We keep getting asked for a hollow pull stud for BT40 tool holders, the knob that screws into the holder's small end so the spindle can pull it in, with coolant fed through the middle. The customers are job shops with MAS 403 45° grippers. Figure on 4,000 a year, and I'd like it to cost us under €8 complete.

The interfaces are fixed. In the holder there's a 17 H7 counterbore 7 mm deep with a 0.5 mm chamfer at its mouth, then M16 x 2, with room to 28 mm deep. The holder's end is 25 mm across and nothing should overhang it. Measured up from that end, the gripper wants a 10 mm neck, clear from 13 mm up, a 45° shoulder that reaches 15 mm diameter at 28 mm, and an end face at 35 mm. Both diameters can be up to 0.1 under, and both heights are ±0.1. The drawbar's coolant nose seals in a 60° conical mouth, 6 mm across. Setters use a 19 mm spanner, and above 60 N·m the holder's taper starts to swell.

Spindles pull with up to 15 kN and turn at up to 12,000 rpm. I want it to take 25 kN without stretching, stay tight, and last two years at about 100 tool changes a day. The drawbar also knocks on its end at each release. The changer can present the tool 1.5 mm off centre, so it has to find its own way between the fingers. Coolant is water-based, up to 70 bar and 20 l/min; don't lose more than 10 bar in the stud, and don't let any creep out onto the taper. It'll sit in a damp tool rack between jobs.

# The design

## What the gripper and the holder leave open

The brief fixes the outline at the gripper and the thread at the holder. I can choose the bore, the collar, the seal, the shank's details, the steel and its treatment. The cases that size them are:

- **Pull:** 15 kN in use and 25 kN once, through shoulder, neck, collar and thread.
- **Tightening:** at most 60 N·m through a 19 mm spanner.
- **Wear:** 100 changes × 250 days × 2 years = 50,000 clampings on the shoulder, and as many knocks on the end.
- **Coolant:** 20 l/min at 70 bar inside, and a dry taper outside.

## One hole that weakens the neck and feeds the tool

The bore runs through the 10 mm neck, so flow and strength compete. The loss is taken as ½ρv² × (1.5 + 0.02 × length/bore) over 60 mm. The stress is at 15 kN, with the neck at its smallest, 9.9 mm.

| Bore | Speed | Loss | Neck stress | Result |
|---|---|---|---|---|
| 3 mm | 47 m/s | 21 bar | 215 N/mm² | fails the 10 bar limit |
| 4 mm | 27 m/s | 6 bar | 233 N/mm² | chosen |
| 5 mm | 17 m/s | 2.5 bar | 262 N/mm² | leaves a sealing cone only 0.5 mm wide in the 6 mm mouth |

With a 4 mm bore the cone is 1 mm wide all round. The same 60° countersink at the other end gives a pair of centres for grinding.

## Keeping coolant off the taper

Coolant in the holder can creep back along the thread. I weigh two places for an O-ring.

- **Under the collar:** between the counterbore's chamfer, 18 mm across, and the rim's edge the seat is only about 2.3 mm wide. A 2 mm groove would use nearly all of it.
- **Round the pilot, in the counterbore:** this leaves the seat whole, so I choose it.

A stock 14 x 1.5 ring sits on a 14.6 mm floor, stretched 4%, which thins its cord to about 1.47 mm. The radial gap to the 17 mm counterbore is 1.2 mm, so the squeeze is (1.47 − 1.2)/1.47 = 18%. The groove is 2 mm wide and about 71% full. Its edges are broken by 0.2 mm so they don't cut the ring, and the holder's chamfer squeezes the ring in as the stud is screwed home.

## A collar that seats all round and still takes a spanner

The rim is 23 mm across, inside the holder's 25. Two flats at 18.8 mm give a 19 mm spanner 0.2 mm of play. A hexagon would also fit inside the rim, but it takes three times the milling for no use here, and the cost aim rules it out. Two opposite flats also keep the stud balanced at 12,000 rpm.

The flats stop 1.6 mm above the seat. Cut right down, they would leave only about 0.3 mm of seat beside the undercut. Each flat is 3.7 mm high in the middle and 3.2 mm at its ends, with a chamfer of about 0.5 mm along its top.

I set the tightening torque at 50 N·m, which leaves room for the wrench's scatter below 60. With a friction factor of 0.2 the preload is 50/(0.2 × 0.016) = 15.6 kN.

## From shoulder to thread

The shoulder meets the neck in a 1 mm radius. At its foot the neck runs into the collar's 15° top through a 4 mm radius. The ground neck begins 11.3 mm above the seat, past a small step. Below the step the foot stays 10.3 mm across, so the wheel never touches the big radius.

Above the shoulder is a 3.2 mm band, then a lead-in cone at 30° to the axis. It narrows the knob from 15 to about 11 mm, where a 0.8 mm radius rounds it into the end face. The cone alone gives about 2 mm of lead per side.

The shank's thinnest loaded section is the 13 mm relief behind the thread, with 120 mm². Even if the whole pull added to the preload, it would see (15.6 + 15) kN/120 = 255 N/mm². The full thread is 12 mm long. Counting half of the cylinder at the 14.56 mm pitch diameter as metal, its shear is 30.6 kN/275 mm² = 111 N/mm². A plain 12.7 mm tip, thinner than the thread's root, guides the start.

## Hard where the fingers rub, tough where it is screwed

If the fingers touched all round, the shoulder would carry 15,000/89 = 169 N/mm². Real fingers touch less, and they slide. That calls for a hard surface, while the notched shank needs toughness.

| Option | Result |
|---|---|
| 42CrMo4, hardened throughout to about 45 HRC | softer shoulder, which dents and wears sooner |
| Tool steel, 58 HRC throughout | hard thread roots, prone to crack |
| 20MnCr5, case-hardened in places | chosen: 58 HRC on knob, neck and flats over a tough core |

The finished case is 0.6 mm deep, a fifth of the neck's 3 mm wall. Thread, pilot, seat, rim and bore are painted with stop-off. At the pitch line a thread tooth is 1 mm thick, so 0.6 mm from each flank would harden it right through. The rim, 1.6 mm thick below the flats, would keep little tough core.

## Making 4,000 a year

| Piece | Material | Process | What it asks of the shape |
|---|---|---|---|
| Stud | 20MnCr5 | turned from bar, flats milled, deburred, case-hardened, blackened, ground, crack-tested | thread relief, grinding undercut, open flats, centres at both ends |
| O-ring 14 x 1.5 | NBR, 70 Shore A | bought | a stock size and broken edges |

A forged blank would save steel, but 60 mm of 25 mm bar weighs only 0.23 kg. That saving won't pay for dies at this volume, and every working face would still need cutting.

Thread, pilot and seat are turned in one chucking, so they start true to each other. The bore is 15 diameters long and is drilled from both ends. Grinding is the last cut and leaves knob, neck, pilot and seat bright; then each stud is crack-tested. An undercut dips 0.15 mm into the pilot and 0.05 mm into the seat to give the wheel's corner room.

## Fitting it

1. Flush the bore, gauge the stud and oil it.
2. Grease the O-ring and slide it over a sleeve that covers the thread and lower land, into its groove.
3. The setter cleans the seat, degreases both threads, puts medium-strength threadlocker on the stud's, screws it in by hand and tightens it to the proven torque. The threadlocker cures before the holder goes into a spindle.

## Check against the brief

| Target | Verdict |
|---|---|
| Gripper sizes | Met: 15 and 10 mm, +0/−0.1; shoulder at 28 mm and end at 35 mm, both toleranced within ±0.1 mm; neck clear from 11.3 mm |
| Holder fit | Met: 17 h7 pilot 5 mm long, M16 x 2, 25 mm deep in 28, rim 23 mm |
| 19 mm spanner, 60 N·m limit | Spanner met: 18.8 mm flats. Torque open: 50 N·m is below the limit, but has to rise to keep the stud tight |
| Coolant nose | Met: 60° mouth, 6 mm across |
| 1.5 mm off centre | Met: about 2 mm of lead on the cone |
| Loss below 10 bar | Met by calculation: about 6 bar |
| 25 kN without stretching | To be tested: 388 N/mm² in a 9.9 mm neck, but more at its radii |
| Stays tight | Not met by calculation: 15.6 kN of preload against up to 16.6 kN from pull and coolant together |
| Two years of changes and knocks | To be tested |
| Dry taper at 70 bar | To be tested: 18% nominal squeeze |
| 12,000 rpm | To be tested: symmetrical, balance not measured |
| Damp rack | To be tested: black oxide and an oil film |
| Under €8 | Not costed; bar stock, two flats and a stock ring serve it, but quotes for every step and the ring have to be added up before release |

The weak spots are these:

- **Preload:** it exceeds the greatest pull by only 4%, and coolant at 70 bar inside the 17 mm seal pushes the stud outward with up to another 1.6 kN. Together they come to 16.6 kN, which could unload the seat. With a friction factor of 0.24 the preload drops to 13 kN, and a 15 kN pull alone could do so. More torque would use up the margin against swelling the taper. A stud that works loose can let go of a spinning tool, so its thread is degreased and goes in with threadlocker. That resists unscrewing but adds no preload, so the need to stay tight is still missed. Before release, trials on real holders have to find a torque below 60 N·m that keeps the seat closed against 16.6 kN without swelling the taper. Holding that load takes 53 N·m at a factor of 0.2 but 64 N·m at 0.24, so the threadlocker and the seat's finish must also be specified to keep the factor below about 0.22. The model doesn't have that torque yet.
- **Shoulder root:** the 1 mm radius is the neck's most stressed place, at an estimated 500 N/mm² under 15 kN. That is why each stud is crack-tested after grinding.
- **Stop-off:** the heat treater must paint the bore as well as the shank, or the neck's wall gets a case on both sides.
- **Rust:** the ground faces carry no black oxide and rely on oil alone. Coolant can wash that off, so the knob and neck must be oiled again before each spell in the rack, and a damp trial has to show whether that is enough or they need a coating.

design.py (build123d, millimetres) builds the pieces and their assembly, and ends with product, the parts list, where each made piece names the folder of its shop programs. Its other words: order: each copy with the way it comes from, and how far; stands: false if it is held, hung or bolted down; mounted: what a wall, door or bench holds; part_of: the larger machine; yearly: how many are made in a year; spec: the ratings, loads, sizes and flows of such a product; tolerances: datums, sizes and fits that matter, by piece.

FILE: design.py
"""BT40 hollow coolant pull stud, MAS 403 P40T type I, standing on its threaded end."""
from math import radians, tan

from build123d import *


LENGTH, SEAT_Z = 60, 25
BREAK = 0.2

# Shank, for the stud seat of a BT40 holder
THREAD_D, PITCH, THREAD_ANGLE = 16, 2, 60  # ISO 965 M16 x 2 - 6g, right hand; the crests, topped to 15.85, are drawn nominal
ROOT_D, ROOT_FLAT = 13.4, 0.33  # pitch diameter 14.56
TIP_D, TIP_Z, TIP_R = 12.7, 2.2, 0.5
RELIEF_D, RELIEF_Z, RELIEF_R, RELIEF_ANGLE = 13, 18.5, 1, 30
PILOT_D, PILOT_Z = 17, 20  # MAS 403 pilot, h7
UNDERCUT_D, UNDERCUT_R, UNDERCUT_DEPTH = 16.7, 0.5, 0.05  # into pilot and seat, to free the grinding wheel's corner

# Seal, stretched 4% and squeezed 18% in the holder's counterbore
RING_BORE, CORD, RING_Z = 14, 1.5, 22.3
GROOVE_D, GROOVE_W, GROOVE_R = 14.6, 2, 0.4

# Collar
RIM_D, RIM_Z, RIM_R = 23, 26.2, 0.5  # MAS 403 collar
COLLAR_D, COLLAR_Z, COLLAR_EDGE, COLLAR_SLOPE = 22.5, 30.8, 0.5, 15
FLATS, FLAT_Z, FLAT_R = 18.8, 26.6, 0.5  # with play in an ISO 691 spanner of 19
ARCH_R = 36  # the chamfer on each flat follows the collar's slope

# Neck and knob, for a MAS 403 45 degree gripper
FOOT_D, FOOT_Z, FOOT_R = 10.3, 35.9, 4  # the neck's unground foot
NECK_D, NECK_Z, NECK_R = 10, 36.2, 1
KNOB_D, KNOB_Z, TOP_R, LEAD_ANGLE = 15, 56.2, 0.8, 30
PULL_Z, PULL_ANGLE = SEAT_Z + 28, 45
KNOB_BAND = 0.1  # knob and neck may be this much under size

# Coolant bore; its mouths are also the centres for grinding
BORE_D = 4
MOUTH_D, MOUTH_ANGLE = 6, 60

# Case on knob, neck and flats; shank, rim and bore stay tough, at the core's 35 to 42 HRC
CASE_HRC, CASE_DEPTH = 58, 0.6  # as left after grinding

THREAD_FROM = TIP_Z + (THREAD_D - TIP_D) / 2
THREAD_TO = RELIEF_Z - (THREAD_D - RELIEF_D) / 2 / tan(radians(RELIEF_ANGLE))
UNDERCUT_Z = SEAT_Z + UNDERCUT_DEPTH - UNDERCUT_R
COLLAR_TOP = COLLAR_Z + ((COLLAR_D - FOOT_D) / 2 - COLLAR_EDGE) * tan(radians(COLLAR_SLOPE))
NECK_TOP = PULL_Z - (KNOB_D - NECK_D) / 2 / tan(radians(PULL_ANGLE))
TOP_D = KNOB_D - 2 * (LENGTH - KNOB_Z) * tan(radians(LEAD_ANGLE))
MOUTH_DEPTH = (MOUTH_D - BORE_D) / 2 / tan(radians(MOUTH_ANGLE / 2))

# The turned outline from the bottom up: (diameter, height, corner radius)
TIP = [(TIP_D, 0, TIP_R), (TIP_D, TIP_Z, TIP_R), (THREAD_D, THREAD_FROM, 0)]
RELIEF = [(THREAD_D, THREAD_TO, 0), (RELIEF_D, RELIEF_Z, RELIEF_R), (RELIEF_D, PILOT_Z, RELIEF_R)]
PILOT = [(PILOT_D - 2 * BREAK, PILOT_Z, 0), (PILOT_D, PILOT_Z + BREAK, 0), (PILOT_D, SEAT_Z, 0), (RIM_D, SEAT_Z, BREAK)]
COLLAR = [(RIM_D, RIM_Z, RIM_R), (COLLAR_D, FLAT_Z, 0), (COLLAR_D, COLLAR_Z - COLLAR_EDGE, 0), (COLLAR_D - 2 * COLLAR_EDGE, COLLAR_Z, 0)]
FOOT = [(FOOT_D, COLLAR_TOP, FOOT_R)]
NECK = [(FOOT_D, FOOT_Z, 0), (NECK_D, NECK_Z, NECK_R / 2), (NECK_D, NECK_TOP, NECK_R)]
KNOB = [(KNOB_D, PULL_Z, 0), (KNOB_D, KNOB_Z, 0), (TOP_D, LENGTH, TOP_R)]


def make_stud():
    """Case-hardened and blackened; knob, neck, pilot and seat are then ground bright."""
    corners = TIP + RELIEF + PILOT + COLLAR + FOOT + NECK + KNOB
    with BuildPart() as stud:
        # Turned body
        with BuildSketch(Plane.XZ):
            with BuildLine():
                FilletPolyline((0, 0), *[(d / 2, z) for d, z, _ in corners], (0, LENGTH), radius=[r for _, _, r in corners])
                Line((0, LENGTH), (0, 0))
            make_face()
        revolve(axis=Axis.Z)

        # Thread: one turn of the groove, repeated from the relief down to the tip
        depth = (THREAD_D + BREAK - ROOT_D) / 2
        width = ROOT_FLAT + 2 * depth * tan(radians(THREAD_ANGLE / 2))
        with BuildSketch(Plane.XZ), Locations((ROOT_D / 2, 0)):
            Trapezoid(width, depth, 90 - THREAD_ANGLE / 2, rotation=90, align=(Align.CENTER, Align.MAX))
        turn = sweep(path=Edge.make_helix(PITCH, PITCH, ROOT_D / 2), is_frenet=True, mode=Mode.PRIVATE)
        with Locations([Pos(Z=RELIEF_Z - PITCH * (k + 1)) * Rot(Z=90) for k in range(int(RELIEF_Z / PITCH))]):
            add(turn, mode=Mode.SUBTRACT)

        # O-ring groove
        with BuildSketch(Plane.XZ), Locations((GROOVE_D / 2, RING_Z)):
            RectangleRounded(PILOT_D - GROOVE_D, GROOVE_W, GROOVE_R, align=(Align.MIN, Align.CENTER))
        revolve(axis=Axis.Z, mode=Mode.SUBTRACT)
        chamfer(stud.edges(Select.LAST).filter_by(GeomType.CIRCLE).group_by(SortBy.RADIUS)[-1], BREAK)

        # Grinding undercut between pilot and seat
        with Locations((0, 0, UNDERCUT_Z)):
            Torus(UNDERCUT_D / 2 + UNDERCUT_R, UNDERCUT_R, mode=Mode.SUBTRACT)

        # Spanner flats, which stop above the rim
        with BuildSketch(Plane.XZ):
            with Locations((FLATS / 2, FLAT_Z)):
                RectangleRounded(RIM_D - FLATS, FOOT_Z - FLAT_Z, FLAT_R, align=Align.MIN)
            mirror(about=Plane.YZ)
        extrude(amount=RIM_D / 2, both=True, mode=Mode.SUBTRACT)

        # Chamfer along the top of each flat
        with BuildSketch(Plane.XZ):
            with Locations((FLATS / 2, COLLAR_Z)):
                Rectangle(6 * COLLAR_EDGE, 2 * COLLAR_EDGE, rotation=-45, align=(Align.CENTER, Align.MIN))
            mirror(about=Plane.YZ)
        revolve(axis=Axis((0, 0, COLLAR_Z - ARCH_R), (1, 0, 0)), mode=Mode.SUBTRACT)

        # Coolant bore, countersunk at both ends
        with Locations(Pos(Z=LENGTH), Rot(X=180)):
            CounterSinkHole(BORE_D / 2, MOUTH_D / 2, counter_sink_angle=MOUTH_ANGLE)
    return stud.part


def make_o_ring():
    # NBR 70, stretched onto the groove's floor; the cord, which thins to 1.47, is drawn full
    with BuildPart() as ring:
        Torus((GROOVE_D + CORD) / 2, CORD / 2)
    return ring.part


if __name__ == "__main__":
    assembly = Compound(children=[
        Location((0, 0, 0)) * make_stud(),  # Stud-1
        Location((0, 0, RING_Z)) * make_o_ring(),  # O-ring-1
    ])

DRAWBAR_N, COOLANT_BAR = 15000, 70

product = {
    "name": "BT40 hollow coolant pull stud",
    "yearly": 4000,
    "part_of": "BT40 tool holder",
    "stands": False,
    "mounted": ["Stud-1"],  # in use it is screwed into the holder, at 50 N m
    "pieces": {
        # The ground faces are bright steel and only the rest is black
        "Stud": {"folder": "stud", "material": "case-hardening steel 20MnCr5", "finish": "blackened steel",
                 "threads": [{"male": True, "d": THREAD_D, "pitch": PITCH, "from": [0, 0, TIP_Z], "to": [0, 0, RELIEF_Z]}]},
        "O-ring": {"bought": f"ORING {RING_BORE}x{CORD}", "material": "rubber NBR", "finish": "black rubber"},
    },
    "order": [{"put": ["Stud-1"]}, {"put": ["O-ring-1"], "from": [0, 0, -1], "travel": SEAT_Z}],
    "tolerances": {"Stud": {
        "general": "ISO 2768-fH",
        "datums": [[(PILOT_D + RIM_D) / 4, 0, SEAT_Z], [PILOT_D / 2, 0, SEAT_Z - 1]],
        "features": [
            {"at": [0, 0, SEAT_Z - 1], "d": PILOT_D, "size": "h7", "ra": 0.8},
            {"at": [0, 0, PILOT_Z + 0.5], "d": PILOT_D, "size": "h7", "ra": 0.8},
            {"at": [0, 0, RING_Z], "d": GROOVE_D, "size": "h9", "ra": 1.6},
            {"at": [0, 0, (NECK_Z + NECK_TOP) / 2], "d": NECK_D, "size": [-KNOB_BAND, 0], "position": 0.03, "ra": 0.8},
            {"at": [0, 0, (PULL_Z + KNOB_Z) / 2], "d": KNOB_D, "size": [-KNOB_BAND, 0], "position": 0.03, "ra": 0.8},
            {"at": [(MOUTH_D + TOP_D) / 4, 0, LENGTH], "place": 0.1, "ra": 1.6},
            {"at": [0, 0, (THREAD_FROM + THREAD_TO) / 2], "d": THREAD_D, "position": 0.1},
        ],
        "cones": [
            # Pulling face with its root radius, gauged from the seat and clocked to the pilot
            {"at": [(NECK_D + KNOB_D) / 4, 0, (NECK_TOP + PULL_Z) / 2], "place": 0.05, "angle": [-0.25, 0.25], "runout": 0.02,
             "root_radius": [-0.1, 0.1], "ra": 0.8},
            # Mouth, where the drawbar's coolant tube seals
            {"at": [(BORE_D + MOUTH_D) / 4, 0, LENGTH - MOUTH_DEPTH / 2], "runout": 0.05, "ra": 1.6},
        ],
    }},
    "spec": {
        "size": [RIM_D, RIM_D, LENGTH],
        "grams": 70,
        "rpm": 12000,
        "mates": [["Stud-1", "BT40 pull stud"], ["Stud-1", f"M{THREAD_D}"]],
        "loads": [{"on": "Stud-1", "newtons": DRAWBAR_N, "way": [0, 0, 1], "at": [0, 0, PULL_Z]}, {"in": "Stud-1", "bar": COOLANT_BAR}],
        "flows": [{"of": "coolant", "bar": COOLANT_BAR, "in": [0, 0, LENGTH - 1], "out": [0, 0, 1], "bore": BORE_D}],
    },
}
